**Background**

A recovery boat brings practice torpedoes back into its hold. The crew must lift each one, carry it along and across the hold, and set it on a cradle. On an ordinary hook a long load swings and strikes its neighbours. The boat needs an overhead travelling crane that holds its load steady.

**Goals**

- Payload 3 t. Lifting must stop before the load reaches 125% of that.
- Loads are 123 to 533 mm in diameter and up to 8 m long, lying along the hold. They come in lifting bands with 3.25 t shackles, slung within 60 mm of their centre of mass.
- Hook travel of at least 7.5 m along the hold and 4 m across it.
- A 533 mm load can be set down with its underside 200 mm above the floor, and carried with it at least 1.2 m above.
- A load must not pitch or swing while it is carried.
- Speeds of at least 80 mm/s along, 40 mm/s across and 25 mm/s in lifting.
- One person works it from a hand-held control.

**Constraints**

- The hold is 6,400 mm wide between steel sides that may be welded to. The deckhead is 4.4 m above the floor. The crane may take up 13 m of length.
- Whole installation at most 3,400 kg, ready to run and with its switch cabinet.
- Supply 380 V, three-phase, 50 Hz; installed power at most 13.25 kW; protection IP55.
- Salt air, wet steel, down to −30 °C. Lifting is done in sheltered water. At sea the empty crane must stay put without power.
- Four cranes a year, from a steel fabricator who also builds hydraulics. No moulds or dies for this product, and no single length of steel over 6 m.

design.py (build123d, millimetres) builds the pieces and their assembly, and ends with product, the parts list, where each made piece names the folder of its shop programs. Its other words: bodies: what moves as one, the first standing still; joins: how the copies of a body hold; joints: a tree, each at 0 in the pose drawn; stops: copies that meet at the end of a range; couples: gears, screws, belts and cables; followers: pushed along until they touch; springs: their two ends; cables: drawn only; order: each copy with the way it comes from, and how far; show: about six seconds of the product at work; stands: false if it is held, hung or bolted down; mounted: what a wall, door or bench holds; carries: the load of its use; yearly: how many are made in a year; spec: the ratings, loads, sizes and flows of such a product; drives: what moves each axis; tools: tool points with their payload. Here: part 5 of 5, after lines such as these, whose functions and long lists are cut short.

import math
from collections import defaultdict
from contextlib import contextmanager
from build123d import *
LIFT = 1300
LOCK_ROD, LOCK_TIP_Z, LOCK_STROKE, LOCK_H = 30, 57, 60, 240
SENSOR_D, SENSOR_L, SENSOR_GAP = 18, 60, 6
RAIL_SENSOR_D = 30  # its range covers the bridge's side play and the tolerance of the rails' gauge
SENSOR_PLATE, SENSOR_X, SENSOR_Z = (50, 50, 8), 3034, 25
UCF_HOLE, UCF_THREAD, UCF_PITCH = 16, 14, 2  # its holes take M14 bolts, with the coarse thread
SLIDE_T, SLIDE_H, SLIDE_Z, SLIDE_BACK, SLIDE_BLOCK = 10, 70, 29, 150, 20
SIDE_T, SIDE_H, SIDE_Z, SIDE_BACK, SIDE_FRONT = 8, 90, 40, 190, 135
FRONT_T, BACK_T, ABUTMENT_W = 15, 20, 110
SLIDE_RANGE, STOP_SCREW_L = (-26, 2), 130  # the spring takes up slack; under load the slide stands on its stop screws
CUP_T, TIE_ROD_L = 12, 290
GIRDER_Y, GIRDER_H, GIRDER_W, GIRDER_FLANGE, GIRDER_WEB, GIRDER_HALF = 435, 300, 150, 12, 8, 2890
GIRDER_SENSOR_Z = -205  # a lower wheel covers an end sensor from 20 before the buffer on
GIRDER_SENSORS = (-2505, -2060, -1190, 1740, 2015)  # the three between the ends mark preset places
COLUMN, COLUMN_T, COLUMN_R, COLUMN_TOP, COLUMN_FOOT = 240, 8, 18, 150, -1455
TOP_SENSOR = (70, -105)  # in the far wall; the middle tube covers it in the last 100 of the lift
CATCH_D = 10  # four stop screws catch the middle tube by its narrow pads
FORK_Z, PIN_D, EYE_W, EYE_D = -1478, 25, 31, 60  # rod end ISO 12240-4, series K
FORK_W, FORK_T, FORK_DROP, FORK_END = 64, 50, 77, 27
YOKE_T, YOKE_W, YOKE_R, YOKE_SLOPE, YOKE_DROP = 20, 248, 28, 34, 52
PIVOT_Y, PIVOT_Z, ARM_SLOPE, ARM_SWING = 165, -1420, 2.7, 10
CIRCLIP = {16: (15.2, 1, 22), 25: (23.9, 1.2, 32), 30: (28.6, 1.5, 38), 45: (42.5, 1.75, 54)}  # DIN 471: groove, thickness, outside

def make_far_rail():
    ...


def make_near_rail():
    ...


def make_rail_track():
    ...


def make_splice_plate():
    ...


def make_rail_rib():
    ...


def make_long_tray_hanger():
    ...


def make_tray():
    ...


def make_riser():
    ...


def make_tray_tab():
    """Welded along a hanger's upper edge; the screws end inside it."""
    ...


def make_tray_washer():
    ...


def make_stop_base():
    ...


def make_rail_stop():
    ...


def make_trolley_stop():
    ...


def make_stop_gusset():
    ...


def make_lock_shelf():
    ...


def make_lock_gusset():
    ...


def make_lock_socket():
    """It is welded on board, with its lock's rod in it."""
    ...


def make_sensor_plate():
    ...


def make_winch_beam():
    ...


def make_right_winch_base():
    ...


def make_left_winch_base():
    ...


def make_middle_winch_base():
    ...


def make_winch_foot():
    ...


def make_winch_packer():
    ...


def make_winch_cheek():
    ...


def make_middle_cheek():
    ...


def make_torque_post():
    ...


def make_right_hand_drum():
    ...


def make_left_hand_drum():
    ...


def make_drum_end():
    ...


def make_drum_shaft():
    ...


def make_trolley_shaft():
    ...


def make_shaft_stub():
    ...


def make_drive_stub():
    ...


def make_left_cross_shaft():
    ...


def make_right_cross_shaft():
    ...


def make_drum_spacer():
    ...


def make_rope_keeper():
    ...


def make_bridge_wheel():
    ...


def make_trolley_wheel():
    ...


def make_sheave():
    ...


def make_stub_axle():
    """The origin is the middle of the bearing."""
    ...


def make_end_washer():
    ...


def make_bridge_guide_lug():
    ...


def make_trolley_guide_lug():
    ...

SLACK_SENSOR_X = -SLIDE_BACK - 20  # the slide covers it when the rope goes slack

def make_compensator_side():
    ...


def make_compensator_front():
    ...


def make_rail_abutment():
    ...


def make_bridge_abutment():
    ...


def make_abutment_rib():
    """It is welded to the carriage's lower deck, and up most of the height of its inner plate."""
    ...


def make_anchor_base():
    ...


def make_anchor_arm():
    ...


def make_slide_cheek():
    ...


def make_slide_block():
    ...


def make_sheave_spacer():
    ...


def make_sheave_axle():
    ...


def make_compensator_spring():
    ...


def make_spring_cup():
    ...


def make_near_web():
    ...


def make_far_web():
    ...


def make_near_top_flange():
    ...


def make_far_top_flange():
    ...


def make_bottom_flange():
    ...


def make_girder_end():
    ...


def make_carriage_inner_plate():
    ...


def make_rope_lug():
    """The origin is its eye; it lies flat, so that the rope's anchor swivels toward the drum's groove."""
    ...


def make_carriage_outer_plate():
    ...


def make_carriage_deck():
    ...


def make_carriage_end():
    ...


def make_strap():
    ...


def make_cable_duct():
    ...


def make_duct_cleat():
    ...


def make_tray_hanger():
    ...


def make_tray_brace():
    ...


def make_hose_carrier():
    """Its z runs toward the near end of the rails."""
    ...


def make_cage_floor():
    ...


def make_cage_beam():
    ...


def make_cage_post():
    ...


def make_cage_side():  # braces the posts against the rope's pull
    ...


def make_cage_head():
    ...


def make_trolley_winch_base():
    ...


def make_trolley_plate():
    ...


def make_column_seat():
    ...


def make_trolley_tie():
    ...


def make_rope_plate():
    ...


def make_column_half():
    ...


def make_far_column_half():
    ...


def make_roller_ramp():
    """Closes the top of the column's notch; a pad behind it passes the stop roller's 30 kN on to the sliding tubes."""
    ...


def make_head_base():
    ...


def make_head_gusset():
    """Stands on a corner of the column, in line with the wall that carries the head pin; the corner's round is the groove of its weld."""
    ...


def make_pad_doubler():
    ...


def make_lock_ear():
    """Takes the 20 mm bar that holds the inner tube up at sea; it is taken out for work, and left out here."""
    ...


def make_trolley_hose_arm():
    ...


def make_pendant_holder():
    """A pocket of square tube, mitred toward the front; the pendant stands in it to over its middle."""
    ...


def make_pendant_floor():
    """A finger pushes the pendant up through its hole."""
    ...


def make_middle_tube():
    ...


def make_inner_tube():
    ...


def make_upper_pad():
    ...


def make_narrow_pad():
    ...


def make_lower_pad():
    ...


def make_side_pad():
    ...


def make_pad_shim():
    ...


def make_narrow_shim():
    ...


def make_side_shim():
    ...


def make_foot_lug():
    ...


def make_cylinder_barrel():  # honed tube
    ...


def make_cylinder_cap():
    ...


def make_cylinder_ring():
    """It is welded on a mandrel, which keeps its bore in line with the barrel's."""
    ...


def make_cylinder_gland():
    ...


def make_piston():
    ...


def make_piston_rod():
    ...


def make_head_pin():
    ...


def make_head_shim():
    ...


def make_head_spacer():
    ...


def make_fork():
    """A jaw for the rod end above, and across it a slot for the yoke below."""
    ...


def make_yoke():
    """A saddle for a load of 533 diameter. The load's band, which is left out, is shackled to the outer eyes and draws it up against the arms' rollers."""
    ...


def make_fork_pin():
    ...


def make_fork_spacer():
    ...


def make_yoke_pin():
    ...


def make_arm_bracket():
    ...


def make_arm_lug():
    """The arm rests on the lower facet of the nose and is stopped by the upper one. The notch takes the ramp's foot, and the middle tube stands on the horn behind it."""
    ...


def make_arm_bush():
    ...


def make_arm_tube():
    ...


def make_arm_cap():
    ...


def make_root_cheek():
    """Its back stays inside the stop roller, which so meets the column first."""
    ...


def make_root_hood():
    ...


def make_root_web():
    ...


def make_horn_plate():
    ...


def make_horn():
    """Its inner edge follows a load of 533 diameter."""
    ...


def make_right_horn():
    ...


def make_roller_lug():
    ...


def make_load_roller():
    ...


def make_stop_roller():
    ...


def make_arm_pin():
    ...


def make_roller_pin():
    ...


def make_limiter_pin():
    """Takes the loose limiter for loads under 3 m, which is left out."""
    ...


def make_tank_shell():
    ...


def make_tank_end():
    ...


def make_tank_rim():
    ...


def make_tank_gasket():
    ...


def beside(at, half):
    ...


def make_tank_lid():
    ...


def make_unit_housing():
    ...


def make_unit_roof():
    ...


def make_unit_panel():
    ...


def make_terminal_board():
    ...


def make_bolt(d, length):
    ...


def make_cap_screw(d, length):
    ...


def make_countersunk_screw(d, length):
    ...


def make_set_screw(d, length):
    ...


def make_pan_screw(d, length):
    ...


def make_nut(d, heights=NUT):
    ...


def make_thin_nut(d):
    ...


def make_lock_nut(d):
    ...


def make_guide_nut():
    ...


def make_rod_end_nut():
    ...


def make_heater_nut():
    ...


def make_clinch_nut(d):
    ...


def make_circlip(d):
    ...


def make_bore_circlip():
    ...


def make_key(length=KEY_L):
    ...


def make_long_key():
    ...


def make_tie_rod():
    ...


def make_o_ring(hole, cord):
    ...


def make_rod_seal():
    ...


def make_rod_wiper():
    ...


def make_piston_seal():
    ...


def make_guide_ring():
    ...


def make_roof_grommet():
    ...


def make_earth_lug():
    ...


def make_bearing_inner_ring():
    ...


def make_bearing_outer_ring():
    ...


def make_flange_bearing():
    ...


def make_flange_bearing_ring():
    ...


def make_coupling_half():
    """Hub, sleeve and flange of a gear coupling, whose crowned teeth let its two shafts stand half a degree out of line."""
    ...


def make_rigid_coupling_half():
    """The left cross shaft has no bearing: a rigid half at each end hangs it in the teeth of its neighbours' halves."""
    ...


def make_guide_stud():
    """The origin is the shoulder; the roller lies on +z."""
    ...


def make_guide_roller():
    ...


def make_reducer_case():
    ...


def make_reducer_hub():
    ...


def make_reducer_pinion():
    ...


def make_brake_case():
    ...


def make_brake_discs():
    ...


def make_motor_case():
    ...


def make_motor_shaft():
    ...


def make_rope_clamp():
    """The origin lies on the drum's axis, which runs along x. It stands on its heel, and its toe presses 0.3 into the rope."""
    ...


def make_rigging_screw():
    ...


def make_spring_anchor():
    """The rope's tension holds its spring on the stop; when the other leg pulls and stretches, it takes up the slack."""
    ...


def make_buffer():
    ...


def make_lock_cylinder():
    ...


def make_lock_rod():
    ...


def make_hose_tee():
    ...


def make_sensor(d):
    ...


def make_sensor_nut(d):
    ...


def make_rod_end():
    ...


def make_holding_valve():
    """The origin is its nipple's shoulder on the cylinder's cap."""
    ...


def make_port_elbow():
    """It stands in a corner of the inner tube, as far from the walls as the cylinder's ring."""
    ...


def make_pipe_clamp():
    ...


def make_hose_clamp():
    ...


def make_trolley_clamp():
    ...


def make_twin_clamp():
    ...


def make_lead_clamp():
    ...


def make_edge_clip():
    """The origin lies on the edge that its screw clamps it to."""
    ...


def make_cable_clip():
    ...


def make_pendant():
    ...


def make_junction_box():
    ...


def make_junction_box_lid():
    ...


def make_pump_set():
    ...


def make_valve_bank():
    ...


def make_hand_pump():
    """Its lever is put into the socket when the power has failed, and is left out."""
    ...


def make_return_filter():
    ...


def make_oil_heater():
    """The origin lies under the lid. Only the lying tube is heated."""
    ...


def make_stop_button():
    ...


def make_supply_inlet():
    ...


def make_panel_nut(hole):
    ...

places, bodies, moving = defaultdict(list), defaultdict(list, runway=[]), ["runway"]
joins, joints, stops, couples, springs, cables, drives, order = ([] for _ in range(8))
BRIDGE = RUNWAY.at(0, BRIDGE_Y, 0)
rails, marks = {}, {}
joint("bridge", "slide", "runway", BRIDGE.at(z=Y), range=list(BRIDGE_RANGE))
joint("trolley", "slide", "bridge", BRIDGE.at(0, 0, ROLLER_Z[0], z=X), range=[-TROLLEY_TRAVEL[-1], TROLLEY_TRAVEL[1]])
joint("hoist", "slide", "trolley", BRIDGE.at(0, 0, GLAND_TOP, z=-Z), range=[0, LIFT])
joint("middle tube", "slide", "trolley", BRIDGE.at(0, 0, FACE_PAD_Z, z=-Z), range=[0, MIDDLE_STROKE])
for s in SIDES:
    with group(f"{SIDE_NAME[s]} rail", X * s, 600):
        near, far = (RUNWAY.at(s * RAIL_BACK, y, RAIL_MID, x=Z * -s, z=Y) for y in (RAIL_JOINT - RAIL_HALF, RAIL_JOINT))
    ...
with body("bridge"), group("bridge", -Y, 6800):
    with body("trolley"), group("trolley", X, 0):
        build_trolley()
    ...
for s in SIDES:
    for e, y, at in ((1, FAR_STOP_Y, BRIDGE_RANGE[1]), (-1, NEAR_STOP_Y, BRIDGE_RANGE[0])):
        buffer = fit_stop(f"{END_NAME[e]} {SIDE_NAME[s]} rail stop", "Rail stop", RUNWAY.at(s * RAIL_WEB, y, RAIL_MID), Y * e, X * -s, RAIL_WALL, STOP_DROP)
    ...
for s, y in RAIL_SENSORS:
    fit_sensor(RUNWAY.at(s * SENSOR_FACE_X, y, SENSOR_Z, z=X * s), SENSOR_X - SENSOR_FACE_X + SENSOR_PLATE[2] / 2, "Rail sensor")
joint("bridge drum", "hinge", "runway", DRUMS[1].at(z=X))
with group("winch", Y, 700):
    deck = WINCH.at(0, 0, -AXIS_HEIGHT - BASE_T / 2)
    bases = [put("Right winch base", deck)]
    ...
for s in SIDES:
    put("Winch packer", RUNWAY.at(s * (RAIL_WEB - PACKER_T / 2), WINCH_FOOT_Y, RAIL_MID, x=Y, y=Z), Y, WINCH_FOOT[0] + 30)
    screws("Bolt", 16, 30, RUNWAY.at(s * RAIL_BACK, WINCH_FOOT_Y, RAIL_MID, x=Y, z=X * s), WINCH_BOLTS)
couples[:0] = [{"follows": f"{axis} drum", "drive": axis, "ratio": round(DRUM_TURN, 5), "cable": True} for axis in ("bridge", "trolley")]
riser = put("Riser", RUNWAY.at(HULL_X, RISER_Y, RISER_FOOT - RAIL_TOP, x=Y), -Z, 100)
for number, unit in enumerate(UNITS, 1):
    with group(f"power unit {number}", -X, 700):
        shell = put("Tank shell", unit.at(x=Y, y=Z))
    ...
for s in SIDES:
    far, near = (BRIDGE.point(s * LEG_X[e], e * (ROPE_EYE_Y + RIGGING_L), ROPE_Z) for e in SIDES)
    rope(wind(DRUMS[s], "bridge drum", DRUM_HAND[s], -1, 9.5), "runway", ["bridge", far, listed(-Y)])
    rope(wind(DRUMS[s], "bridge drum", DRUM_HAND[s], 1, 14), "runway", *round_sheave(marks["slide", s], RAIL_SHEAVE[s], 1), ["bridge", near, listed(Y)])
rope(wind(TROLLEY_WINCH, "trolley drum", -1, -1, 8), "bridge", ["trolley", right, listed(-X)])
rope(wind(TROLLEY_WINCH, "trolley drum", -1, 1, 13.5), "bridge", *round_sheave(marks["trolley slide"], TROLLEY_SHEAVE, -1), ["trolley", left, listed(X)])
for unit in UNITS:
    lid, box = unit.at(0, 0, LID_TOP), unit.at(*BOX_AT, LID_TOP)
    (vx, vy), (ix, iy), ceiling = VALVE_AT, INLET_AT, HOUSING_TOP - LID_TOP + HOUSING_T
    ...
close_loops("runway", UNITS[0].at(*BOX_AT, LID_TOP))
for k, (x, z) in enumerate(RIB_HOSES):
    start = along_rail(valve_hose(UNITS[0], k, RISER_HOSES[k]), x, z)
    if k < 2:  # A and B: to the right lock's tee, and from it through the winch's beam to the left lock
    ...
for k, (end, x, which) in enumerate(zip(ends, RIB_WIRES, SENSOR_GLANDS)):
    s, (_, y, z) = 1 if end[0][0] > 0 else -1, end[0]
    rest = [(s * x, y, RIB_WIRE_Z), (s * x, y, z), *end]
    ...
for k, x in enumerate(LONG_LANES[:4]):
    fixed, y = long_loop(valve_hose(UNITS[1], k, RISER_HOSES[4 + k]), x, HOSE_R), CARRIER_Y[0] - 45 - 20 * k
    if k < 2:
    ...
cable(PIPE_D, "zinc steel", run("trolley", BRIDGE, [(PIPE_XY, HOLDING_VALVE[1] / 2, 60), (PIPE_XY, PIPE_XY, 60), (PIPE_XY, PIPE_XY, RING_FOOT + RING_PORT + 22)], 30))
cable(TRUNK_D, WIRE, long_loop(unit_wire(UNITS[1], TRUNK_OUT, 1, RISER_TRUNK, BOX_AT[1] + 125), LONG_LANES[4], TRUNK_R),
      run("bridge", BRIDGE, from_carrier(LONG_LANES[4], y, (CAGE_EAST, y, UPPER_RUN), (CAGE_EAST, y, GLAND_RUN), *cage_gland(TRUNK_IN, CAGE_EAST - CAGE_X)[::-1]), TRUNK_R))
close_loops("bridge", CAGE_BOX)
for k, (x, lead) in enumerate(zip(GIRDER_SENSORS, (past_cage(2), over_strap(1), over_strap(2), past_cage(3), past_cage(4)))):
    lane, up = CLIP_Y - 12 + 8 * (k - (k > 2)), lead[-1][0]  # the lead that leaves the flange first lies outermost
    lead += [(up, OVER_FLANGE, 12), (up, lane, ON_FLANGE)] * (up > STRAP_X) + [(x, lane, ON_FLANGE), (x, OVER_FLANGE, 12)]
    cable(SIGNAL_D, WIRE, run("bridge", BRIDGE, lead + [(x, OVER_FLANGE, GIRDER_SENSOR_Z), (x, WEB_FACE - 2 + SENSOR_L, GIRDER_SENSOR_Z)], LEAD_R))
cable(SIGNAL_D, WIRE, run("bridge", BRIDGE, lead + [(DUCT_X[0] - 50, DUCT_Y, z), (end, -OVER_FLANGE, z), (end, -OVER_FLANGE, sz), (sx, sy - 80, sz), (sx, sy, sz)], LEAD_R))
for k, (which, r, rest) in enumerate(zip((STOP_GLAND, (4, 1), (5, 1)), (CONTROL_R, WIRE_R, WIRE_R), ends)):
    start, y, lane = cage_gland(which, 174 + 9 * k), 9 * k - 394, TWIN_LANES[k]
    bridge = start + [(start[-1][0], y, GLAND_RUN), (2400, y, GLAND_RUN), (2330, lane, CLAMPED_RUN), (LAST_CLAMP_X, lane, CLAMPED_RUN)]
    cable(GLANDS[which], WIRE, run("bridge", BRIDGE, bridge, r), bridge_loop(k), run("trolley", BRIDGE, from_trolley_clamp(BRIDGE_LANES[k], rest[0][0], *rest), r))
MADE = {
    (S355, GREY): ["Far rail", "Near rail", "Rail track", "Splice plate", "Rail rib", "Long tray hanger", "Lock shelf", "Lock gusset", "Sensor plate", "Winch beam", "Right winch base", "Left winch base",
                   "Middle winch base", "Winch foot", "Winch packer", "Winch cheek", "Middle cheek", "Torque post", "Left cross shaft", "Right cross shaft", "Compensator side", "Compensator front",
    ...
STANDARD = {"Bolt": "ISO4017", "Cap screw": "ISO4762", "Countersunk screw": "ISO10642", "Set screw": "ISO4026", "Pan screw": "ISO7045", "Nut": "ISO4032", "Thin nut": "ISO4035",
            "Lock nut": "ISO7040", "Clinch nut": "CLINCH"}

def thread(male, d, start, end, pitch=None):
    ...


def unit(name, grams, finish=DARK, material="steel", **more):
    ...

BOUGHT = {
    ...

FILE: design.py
    **{f"Circlip {d}": {"bought": f"circlip DIN 471 {d} x {size[1]}", "finish": "stainless steel", "material": "stainless spring steel 301", "flexible": True} for d, size in CIRCLIP.items()},
    "Piston seal": unit("piston seal 80 x 66 x 7, NBR with back-up rings, -45 C", 12, "black rubber", "rubber NBR"),
    "Guide ring": unit("split piston guide ring 80 x 9.5 x 1.55", 5, "white plastic", "acetal (POM)", flexible=True),
    "Roof grommet": unit("edge grommet for an opening 140 x 70 in 3 mm sheet", 15, "black rubber", "rubber NBR"),
    "Earth lug": unit("angled ring terminal M6, 4 mm2", 4, "tin", "copper"),
    "Rod seal": unit("rod seal 40 x 50 x 6, NBR, -45 C", 5, "black rubber", "rubber NBR"),
    "Rod wiper": unit("wiper seal ISO 6195 A 40 x 48 x 5 / 8, NBR, -45 C", 4, "black rubber", "rubber NBR"),
    "Gland O ring": {"bought": "ORING 77.6x4"},
    "Rod O ring": {"bought": "ORING 39x3"},
    "Tie rod": {"bought": f"ROD M20x{TIE_ROD_L}"},
}
pieces = {name: {"folder": name.lower().replace(" ", "_"), "material": material, "finish": finish} for (material, finish), names in MADE.items() for name in names} | BOUGHT
for name in places.keys() - pieces.keys():
    kind, size = name.rsplit(" ", 1)
    pieces[name] = {"bought": f"{STANDARD[kind]} {size}"}
for name, d, t, points in [("Compensator front", 10, FRONT_T, beside((0, 0), SLIDE_Z)), ("Slide block", 20, SLIDE_BLOCK, [(0, 0)]), ("Sensor plate", RAIL_SENSOR_D, SENSOR_PLATE[2], [(0, 0)]),
                           ("Compensator side", SENSOR_D, SIDE_T, [(SLACK_SENSOR_X, 0)]), ("Far web", SENSOR_D, GIRDER_WEB, [(x, GIRDER_SENSOR_Z + GIRDER_H / 2) for x in GIRDER_SENSORS])]:
    pieces[name]["threads"] = [thread(False, d, (*at, -t / 2), (*at, t / 2)) for at in points]
pieces["Far column half"]["threads"] = [thread(False, SENSOR_D, *[(TOP_SENSOR[0], COLUMN / 2 - deep, TOP_SENSOR[1]) for deep in (0, COLUMN_T)])]
pieces = dict(sorted(pieces.items()))


def copies(name, piece):
    return [place * piece for place in places[name]]


def all_of(*names):
    return [f"{name}-{k + 1}" for name in names for k in range(len(places[name]))]


if __name__ == "__main__":
    assembly = Compound(children=[
        *copies("Near rail", make_near_rail()),  # Near rail
        *copies("Far rail", make_far_rail()),  # Far rail
        *copies("Rail track", make_rail_track()),  # Rail track
        *copies("Splice plate", make_splice_plate()),  # Splice plate
        *copies("Rail rib", make_rail_rib()),  # Rail rib
        *copies("Lock gusset", make_lock_gusset()),  # Lock gusset
        *copies("Lock shelf", make_lock_shelf()),  # Lock shelf
        *copies("Sensor plate", make_sensor_plate()),  # Sensor plate
        *copies("Long tray hanger", make_long_tray_hanger()),  # Long tray hanger
        *copies("Tray tab", make_tray_tab()),  # Tray tab
        *copies("Tray washer", make_tray_washer()),  # Tray washer
        *copies("Riser", make_riser()),  # Riser
        *copies("Tray", make_tray()),  # Tray
        *copies("Column half", make_column_half()),  # Column half
        *copies("Far column half", make_far_column_half()),  # Far column half
        *copies("Head base", make_head_base()),  # Head base
        *copies("Head gusset", make_head_gusset()),  # Head gusset
        *copies("Roller ramp", make_roller_ramp()),  # Roller ramp
        *copies("Pad doubler", make_pad_doubler()),  # Pad doubler
        *copies("Lock ear", make_lock_ear()),  # Lock ear
        *copies("Trolley hose arm", make_trolley_hose_arm()),  # Trolley hose arm
        *copies("Pendant holder", make_pendant_holder()),  # Pendant holder
        *copies("Pendant floor", make_pendant_floor()),  # Pendant floor
        *copies("Pad shim", make_pad_shim()),  # Pad shim
        *copies("Narrow shim", make_narrow_shim()),  # Narrow shim
        *copies("Side shim", make_side_shim()),  # Side shim
        *copies("Lower pad", make_lower_pad()),  # Lower pad
        *copies("Side pad", make_side_pad()),  # Side pad
        *copies("Countersunk screw M8x30", make_countersunk_screw(8, 30)),  # Countersunk screw M8x30
        *copies("Countersunk screw M8x25", make_countersunk_screw(8, 25)),  # Countersunk screw M8x25
        *copies("Countersunk screw M8x18", make_countersunk_screw(8, 18)),  # Countersunk screw M8x18
        *copies("Countersunk screw M8x16", make_countersunk_screw(8, 16)),  # Countersunk screw M8x16
        *copies("Bolt M8x18", make_bolt(8, 18)),  # Bolt M8x18
        *copies("Cap screw M10x16", make_cap_screw(CATCH_D, 16)),  # Cap screw M10x16
        *copies("Middle tube", make_middle_tube()),  # Middle tube
        *copies("Upper pad", make_upper_pad()),  # Upper pad
        *copies("Narrow pad", make_narrow_pad()),  # Narrow pad
        *copies("Inner tube", make_inner_tube()),  # Inner tube
        *copies("Foot lug", make_foot_lug()),  # Foot lug
        *copies("Cylinder barrel", make_cylinder_barrel()),  # Cylinder barrel
        *copies("Cylinder cap", make_cylinder_cap()),  # Cylinder cap
        *copies("Cylinder ring", make_cylinder_ring()),  # Cylinder ring
        *copies("Piston", make_piston()),  # Piston
        *copies("Piston seal", make_piston_seal()),  # Piston seal
        *copies("Guide ring", make_guide_ring()),  # Guide ring
        *copies("Rod O ring", make_o_ring(39, 3)),  # Rod O ring
        *copies("Piston rod", make_piston_rod()),  # Piston rod
        *copies("Cap screw M20x55", make_cap_screw(20, 55)),  # Cap screw M20x55
        *copies("Cylinder gland", make_cylinder_gland()),  # Cylinder gland
        *copies("Gland O ring", make_o_ring(77.6, 4)),  # Gland O ring
        *copies("Rod seal", make_rod_seal()),  # Rod seal
        *copies("Rod wiper", make_rod_wiper()),  # Rod wiper
        *copies("Cap screw M8x35", make_cap_screw(8, 35)),  # Cap screw M8x35
        *copies("Holding valve", make_holding_valve()),  # Holding valve
        *copies("Port elbow", make_port_elbow()),  # Port elbow
        *copies("Pipe clamp", make_pipe_clamp()),  # Pipe clamp
        *copies("Rod end", make_rod_end()),  # Rod end
        *copies("Rod end nut", make_rod_end_nut()),  # Rod end nut
        *copies("Fork", make_fork()),  # Fork
        *copies("Fork spacer", make_fork_spacer()),  # Fork spacer
        *copies("Fork pin", make_fork_pin()),  # Fork pin
        *copies("Circlip 25", make_circlip(25)),  # Circlip 25
        *copies("Yoke", make_yoke()),  # Yoke
        *copies("Yoke pin", make_yoke_pin()),  # Yoke pin
        *copies("Head spacer", make_head_spacer()),  # Head spacer
        *copies("Head pin", make_head_pin()),  # Head pin
        *copies("Head shim", make_head_shim()),  # Head shim
        *copies("Circlip 45", make_circlip(45)),  # Circlip 45
        *copies("Hose clamp", make_hose_clamp()),  # Hose clamp
        *copies("Trolley clamp", make_trolley_clamp()),  # Trolley clamp
        *copies("Cap screw M8x45", make_cap_screw(8, 45)),  # Cap screw M8x45
        *copies("Nut M8", make_nut(8)),  # Nut M8
        *copies("Pendant", make_pendant()),  # Pendant
        *copies("Trolley plate", make_trolley_plate()),  # Trolley plate
        *copies("Column seat", make_column_seat()),  # Column seat
        *copies("Stub axle", make_stub_axle()),  # Stub axle
        *copies("Trolley guide lug", make_trolley_guide_lug()),  # Trolley guide lug
        *copies("Guide stud", make_guide_stud()),  # Guide stud
        *copies("Guide roller", make_guide_roller()),  # Guide roller
        *copies("Guide nut", make_guide_nut()),  # Guide nut
        *copies("Trolley wheel", make_trolley_wheel()),  # Trolley wheel
        *copies("Bearing inner ring", make_bearing_inner_ring()),  # Bearing inner ring
        *copies("Bearing outer ring", make_bearing_outer_ring()),  # Bearing outer ring
        *copies("Bore circlip", make_bore_circlip()),  # Bore circlip
        *copies("End washer", make_end_washer()),  # End washer
        *copies("Countersunk screw M10x25", make_countersunk_screw(10, 25)),  # Countersunk screw M10x25
        *copies("Cap screw M12x25", make_cap_screw(12, 25)),  # Cap screw M12x25
        *copies("Trolley tie", make_trolley_tie()),  # Trolley tie
        *copies("Rope plate", make_rope_plate()),  # Rope plate
        *copies("Rigging screw", make_rigging_screw()),  # Rigging screw
        *copies("Spring anchor", make_spring_anchor()),  # Spring anchor
        *copies("Bolt M12x50", make_bolt(12, 50)),  # Bolt M12x50
        *copies("Lock nut M12", make_lock_nut(12)),  # Lock nut M12
        *copies("Cap screw M12x40", make_cap_screw(12, 40)),  # Cap screw M12x40
        *copies("Arm bracket", make_arm_bracket()),  # Arm bracket
        *copies("Arm lug", make_arm_lug()),  # Arm lug
        *copies("Arm bush", make_arm_bush()),  # Arm bush
        *copies("Arm tube", make_arm_tube()),  # Arm tube
        *copies("Arm cap", make_arm_cap()),  # Arm cap
        *copies("Root cheek", make_root_cheek()),  # Root cheek
        *copies("Root web", make_root_web()),  # Root web
        *copies("Root hood", make_root_hood()),  # Root hood
        *copies("Horn plate", make_horn_plate()),  # Horn plate
        *copies("Roller lug", make_roller_lug()),  # Roller lug
        *copies("Horn", make_horn()),  # Horn
        *copies("Right horn", make_right_horn()),  # Right horn
        *copies("Countersunk screw M12x25", make_countersunk_screw(12, 25)),  # Countersunk screw M12x25
        *copies("Cap screw M10x25", make_cap_screw(10, 25)),  # Cap screw M10x25
        *copies("Load roller", make_load_roller()),  # Load roller
        *copies("Roller pin", make_roller_pin()),  # Roller pin
        *copies("Circlip 16", make_circlip(16)),  # Circlip 16
        *copies("Stop roller", make_stop_roller()),  # Stop roller
        *copies("Limiter pin", make_limiter_pin()),  # Limiter pin
        *copies("Arm pin", make_arm_pin()),  # Arm pin
        *copies("Far web", make_far_web()),  # Far web
        *copies("Far top flange", make_far_top_flange()),  # Far top flange
        *copies("Bottom flange", make_bottom_flange()),  # Bottom flange
        *copies("Girder end", make_girder_end()),  # Girder end
        *copies("Sensor", make_sensor(SENSOR_D)),  # Sensor
        *copies("Sensor nut", make_sensor_nut(SENSOR_D)),  # Sensor nut
        *copies("Rail sensor", make_sensor(RAIL_SENSOR_D)),  # Rail sensor
        *copies("Rail sensor nut", make_sensor_nut(RAIL_SENSOR_D)),  # Rail sensor nut
        *copies("Cable clip", make_cable_clip()),  # Cable clip
        *copies("Cap screw M6x20", make_cap_screw(6, 20)),  # Cap screw M6x20
        *copies("Near web", make_near_web()),  # Near web
        *copies("Near top flange", make_near_top_flange()),  # Near top flange
        *copies("Tray hanger", make_tray_hanger()),  # Tray hanger
        *copies("Tray brace", make_tray_brace()),  # Tray brace
        *copies("Twin clamp", make_twin_clamp()),  # Twin clamp
        *copies("Lead clamp", make_lead_clamp()),  # Lead clamp
        *copies("Cap screw M8x40", make_cap_screw(8, 40)),  # Cap screw M8x40
        *copies("Cable duct", make_cable_duct()),  # Cable duct
        *copies("Duct cleat", make_duct_cleat()),  # Duct cleat
        *copies("Cap screw M6x14", make_cap_screw(6, 14)),  # Cap screw M6x14
        *copies("Carriage inner plate", make_carriage_inner_plate()),  # Carriage inner plate
        *copies("Rope lug", make_rope_lug()),  # Rope lug
        *copies("Carriage deck", make_carriage_deck()),  # Carriage deck
        *copies("Carriage outer plate", make_carriage_outer_plate()),  # Carriage outer plate
        *copies("Carriage end", make_carriage_end()),  # Carriage end
        *copies("Bridge guide lug", make_bridge_guide_lug()),  # Bridge guide lug
        *copies("Lock socket", make_lock_socket()),  # Lock socket
        *copies("Hose carrier", make_hose_carrier()),  # Hose carrier
        *copies("Bridge wheel", make_bridge_wheel()),  # Bridge wheel
        *copies("Bolt M12x25", make_bolt(12, 25)),  # Bolt M12x25
        *copies("Bridge abutment", make_bridge_abutment()),  # Bridge abutment
        *copies("Compensator side", make_compensator_side()),  # Compensator side
        *copies("Compensator front", make_compensator_front()),  # Compensator front
        *copies("Abutment rib", make_abutment_rib()),  # Abutment rib
        *copies("Slide block", make_slide_block()),  # Slide block
        *copies("Slide cheek", make_slide_cheek()),  # Slide cheek
        *copies("Sheave", make_sheave()),  # Sheave
        *copies("Sheave spacer", make_sheave_spacer()),  # Sheave spacer
        *copies("Sheave axle", make_sheave_axle()),  # Sheave axle
        *copies("Circlip 30", make_circlip(30)),  # Circlip 30
        *copies("Tie rod", make_tie_rod()),  # Tie rod
        *copies("Thin nut M20", make_thin_nut(20)),  # Thin nut M20
        *copies("Compensator spring", make_compensator_spring()),  # Compensator spring
        *copies("Spring cup", make_spring_cup()),  # Spring cup
        *copies("Nut M20", make_nut(20)),  # Nut M20
        *copies("Bolt M10x130", make_bolt(10, STOP_SCREW_L)),  # Bolt M10x130
        *copies("Nut M10", make_nut(10)),  # Nut M10
        *copies("Stop base", make_stop_base()),  # Stop base
        *copies("Trolley stop", make_trolley_stop()),  # Trolley stop
        *copies("Stop gusset", make_stop_gusset()),  # Stop gusset
        *copies("Buffer", make_buffer()),  # Buffer
        *copies("Strap", make_strap()),  # Strap
        *copies("Edge clip", make_edge_clip()),  # Edge clip
        *copies("Bolt M10x16", make_bolt(10, 16)),  # Bolt M10x16
        *copies("Cage floor", make_cage_floor()),  # Cage floor
        *copies("Cage beam", make_cage_beam()),  # Cage beam
        *copies("Trolley winch base", make_trolley_winch_base()),  # Trolley winch base
        *copies("Winch cheek", make_winch_cheek()),  # Winch cheek
        *copies("Torque post", make_torque_post()),  # Torque post
        *copies("Cage post", make_cage_post()),  # Cage post
        *copies("Cage side", make_cage_side()),  # Cage side
        *copies("Cage head", make_cage_head()),  # Cage head
        *copies("Left hand drum", make_left_hand_drum()),  # Left hand drum
        *copies("Drum end", make_drum_end()),  # Drum end
        *copies("Rope clamp", make_rope_clamp()),  # Rope clamp
        *copies("Bolt M8x25", make_bolt(8, 25)),  # Bolt M8x25
        *copies("Trolley shaft", make_trolley_shaft()),  # Trolley shaft
        *copies("Key", make_key()),  # Key
        *copies("Drum spacer", make_drum_spacer()),  # Drum spacer
        *copies("Flange bearing", make_flange_bearing()),  # Flange bearing
        *copies("Flange bearing ring", make_flange_bearing_ring()),  # Flange bearing ring
        *copies("Set screw M8x8", make_set_screw(8, 8)),  # Set screw M8x8
        *copies("Rope keeper", make_rope_keeper()),  # Rope keeper
        *copies("Long key", make_long_key()),  # Long key
        *copies("Reducer case", make_reducer_case()),  # Reducer case
        *copies("Reducer hub", make_reducer_hub()),  # Reducer hub
        *copies("Reducer pinion", make_reducer_pinion()),  # Reducer pinion
        *copies("Bolt M16x40", make_bolt(16, 40)),  # Bolt M16x40
        *copies("Brake case", make_brake_case()),  # Brake case
        *copies("Brake discs", make_brake_discs()),  # Brake discs
        *copies("Motor case", make_motor_case()),  # Motor case
        *copies("Motor shaft", make_motor_shaft()),  # Motor shaft
        *copies("Cap screw M12x110", make_cap_screw(12, 110)),  # Cap screw M12x110
        *copies("Junction box", make_junction_box()),  # Junction box
        *copies("Cap screw M6x10", make_cap_screw(6, 10)),  # Cap screw M6x10
        *copies("Terminal board", make_terminal_board()),  # Terminal board
        *copies("Pan screw M3x6", make_pan_screw(3, 6)),  # Pan screw M3x6
        *copies("Junction box lid", make_junction_box_lid()),  # Junction box lid
        *copies("Cap screw M4x16", make_cap_screw(4, 16)),  # Cap screw M4x16
        *copies("Rail stop", make_rail_stop()),  # Rail stop
        *copies("Lock cylinder", make_lock_cylinder()),  # Lock cylinder
        *copies("Lock rod", make_lock_rod()),  # Lock rod
        *copies("Hose tee", make_hose_tee()),  # Hose tee
        *copies("Anchor base", make_anchor_base()),  # Anchor base
        *copies("Anchor arm", make_anchor_arm()),  # Anchor arm
        *copies("Rail abutment", make_rail_abutment()),  # Rail abutment
        *copies("Bolt M12x40", make_bolt(12, 40)),  # Bolt M12x40
        *copies("Nut M12", make_nut(12)),  # Nut M12
        *copies("Right winch base", make_right_winch_base()),  # Right winch base
        *copies("Winch beam", make_winch_beam()),  # Winch beam
        *copies("Left winch base", make_left_winch_base()),  # Left winch base
        *copies("Middle winch base", make_middle_winch_base()),  # Middle winch base
        *copies("Middle cheek", make_middle_cheek()),  # Middle cheek
        *copies("Winch foot", make_winch_foot()),  # Winch foot
        *copies("Winch packer", make_winch_packer()),  # Winch packer
        *copies("Drum shaft", make_drum_shaft()),  # Drum shaft
        *copies("Coupling half", make_coupling_half()),  # Coupling half
        *copies("Rigid coupling half", make_rigid_coupling_half()),  # Rigid coupling half
        *copies("Set screw M8x12", make_set_screw(8, 12)),  # Set screw M8x12
        *copies("Right hand drum", make_right_hand_drum()),  # Right hand drum
        *copies("Right cross shaft", make_right_cross_shaft()),  # Right cross shaft
        *copies("Shaft stub", make_shaft_stub()),  # Shaft stub
        *copies("Drive stub", make_drive_stub()),  # Drive stub
        *copies("Left cross shaft", make_left_cross_shaft()),  # Left cross shaft
        *copies("Bolt M10x40", make_bolt(10, 40)),  # Bolt M10x40
        *copies("Lock nut M10", make_lock_nut(10)),  # Lock nut M10
        *copies("Bolt M14x30", make_bolt(UCF_THREAD, 30)),  # Bolt M14x30
        *copies("Bolt M16x30", make_bolt(16, 30)),  # Bolt M16x30
        *copies("Tank shell", make_tank_shell()),  # Tank shell
        *copies("Tank end", make_tank_end()),  # Tank end
        *copies("Tank rim", make_tank_rim()),  # Tank rim
        *copies("Tank gasket", make_tank_gasket()),  # Tank gasket
        *copies("Tank lid", make_tank_lid()),  # Tank lid
        *copies("Pump set", make_pump_set()),  # Pump set
        *copies("Cap screw M12x30", make_cap_screw(12, 30)),  # Cap screw M12x30
        *copies("Valve bank", make_valve_bank()),  # Valve bank
        *copies("Hand pump", make_hand_pump()),  # Hand pump
        *copies("Return filter", make_return_filter()),  # Return filter
        *copies("Oil heater", make_oil_heater()),  # Oil heater
        *copies("Heater nut", make_heater_nut()),  # Heater nut
        *copies("Earth lug", make_earth_lug()),  # Earth lug
        *copies("Unit housing", make_unit_housing()),  # Unit housing
        *copies("Unit roof", make_unit_roof()),  # Unit roof
        *copies("Roof grommet", make_roof_grommet()),  # Roof grommet
        *copies("Clinch nut M5", make_clinch_nut(5)),  # Clinch nut M5
        *copies("Stop button", make_stop_button()),  # Stop button
        *copies("Stop button nut", make_panel_nut(22)),  # Stop button nut
        *copies("Supply inlet", make_supply_inlet()),  # Supply inlet
        *copies("Supply inlet nut", make_panel_nut(50)),  # Supply inlet nut
        *copies("Cap screw M5x12", make_cap_screw(5, 12)),  # Cap screw M5x12
        *copies("Unit panel", make_unit_panel()),  # Unit panel
        *copies("Cap screw M5x10", make_cap_screw(5, 10)),  # Cap screw M5x10
    ])

product = {
    "name": "Marine overhead crane 3 t",
    "yearly": 4,
    "pieces": pieces,
    "bodies": dict(bodies),
    "joins": joins,
    "joints": joints,
    "stops": stops + [{"joint": "hoist", "at": 0, "between": [marks["piston"], marks["cap"]]}, {"joint": "hoist", "at": LIFT, "between": [marks["piston"], marks["gland"]]}],
    "couples": couples,
    "followers": [{"joint": "middle tube", "between": [marks["middle"], marks["arm lug", -1]], "toward": 1}],
    "springs": springs,
    "drives": drives,
    "tools": [{"on": marks["yoke"], "at": BRIDGE.point(0, 0, FORK_Z - FORK_DROP - YOKE_DROP), "payload_kg": 3000}],
    "cables": cables,
    "order": order,
    "show": [{"move": {"bridge": -2200, "trolley": -1000}, "seconds": 1.1}, {"move": {"hoist": LIFT}, "seconds": 0.8},
             {"move": {"near arm": ARM_SWING, "fork": -9}, "seconds": 0.3}, {"move": {"hoist": 60}, "seconds": 0.7},
             {"move": {"hoist": 8, "near arm": 0, "fork": 0}, "seconds": 0.4}, {"move": {"hoist": 0}, "seconds": 0.1},
             {"move": {"bridge": 2500, "trolley": 1500}, "seconds": 1.5}, {"move": {"hoist": LIFT}, "seconds": 0.7},
             {"move": {"hoist": 0, "bridge": 0, "trolley": 0}, "seconds": 1.2}, {"move": {"right lock": LOCK_STROKE, "left lock": LOCK_STROKE}, "seconds": 0.3}],
    "carries": [{"on": [marks["yoke"]], "newtons": 29430}],
    "stands": False,
    "mounted": [*all_of("Rail rib", "Tank end"), riser],  # welded to the sides of the hold
    "spec": {"grams": 3400000, "volts": 380, "watts": 13250, "ip": 55, "hot": {name: 80 for name in all_of("Oil heater")}},
}
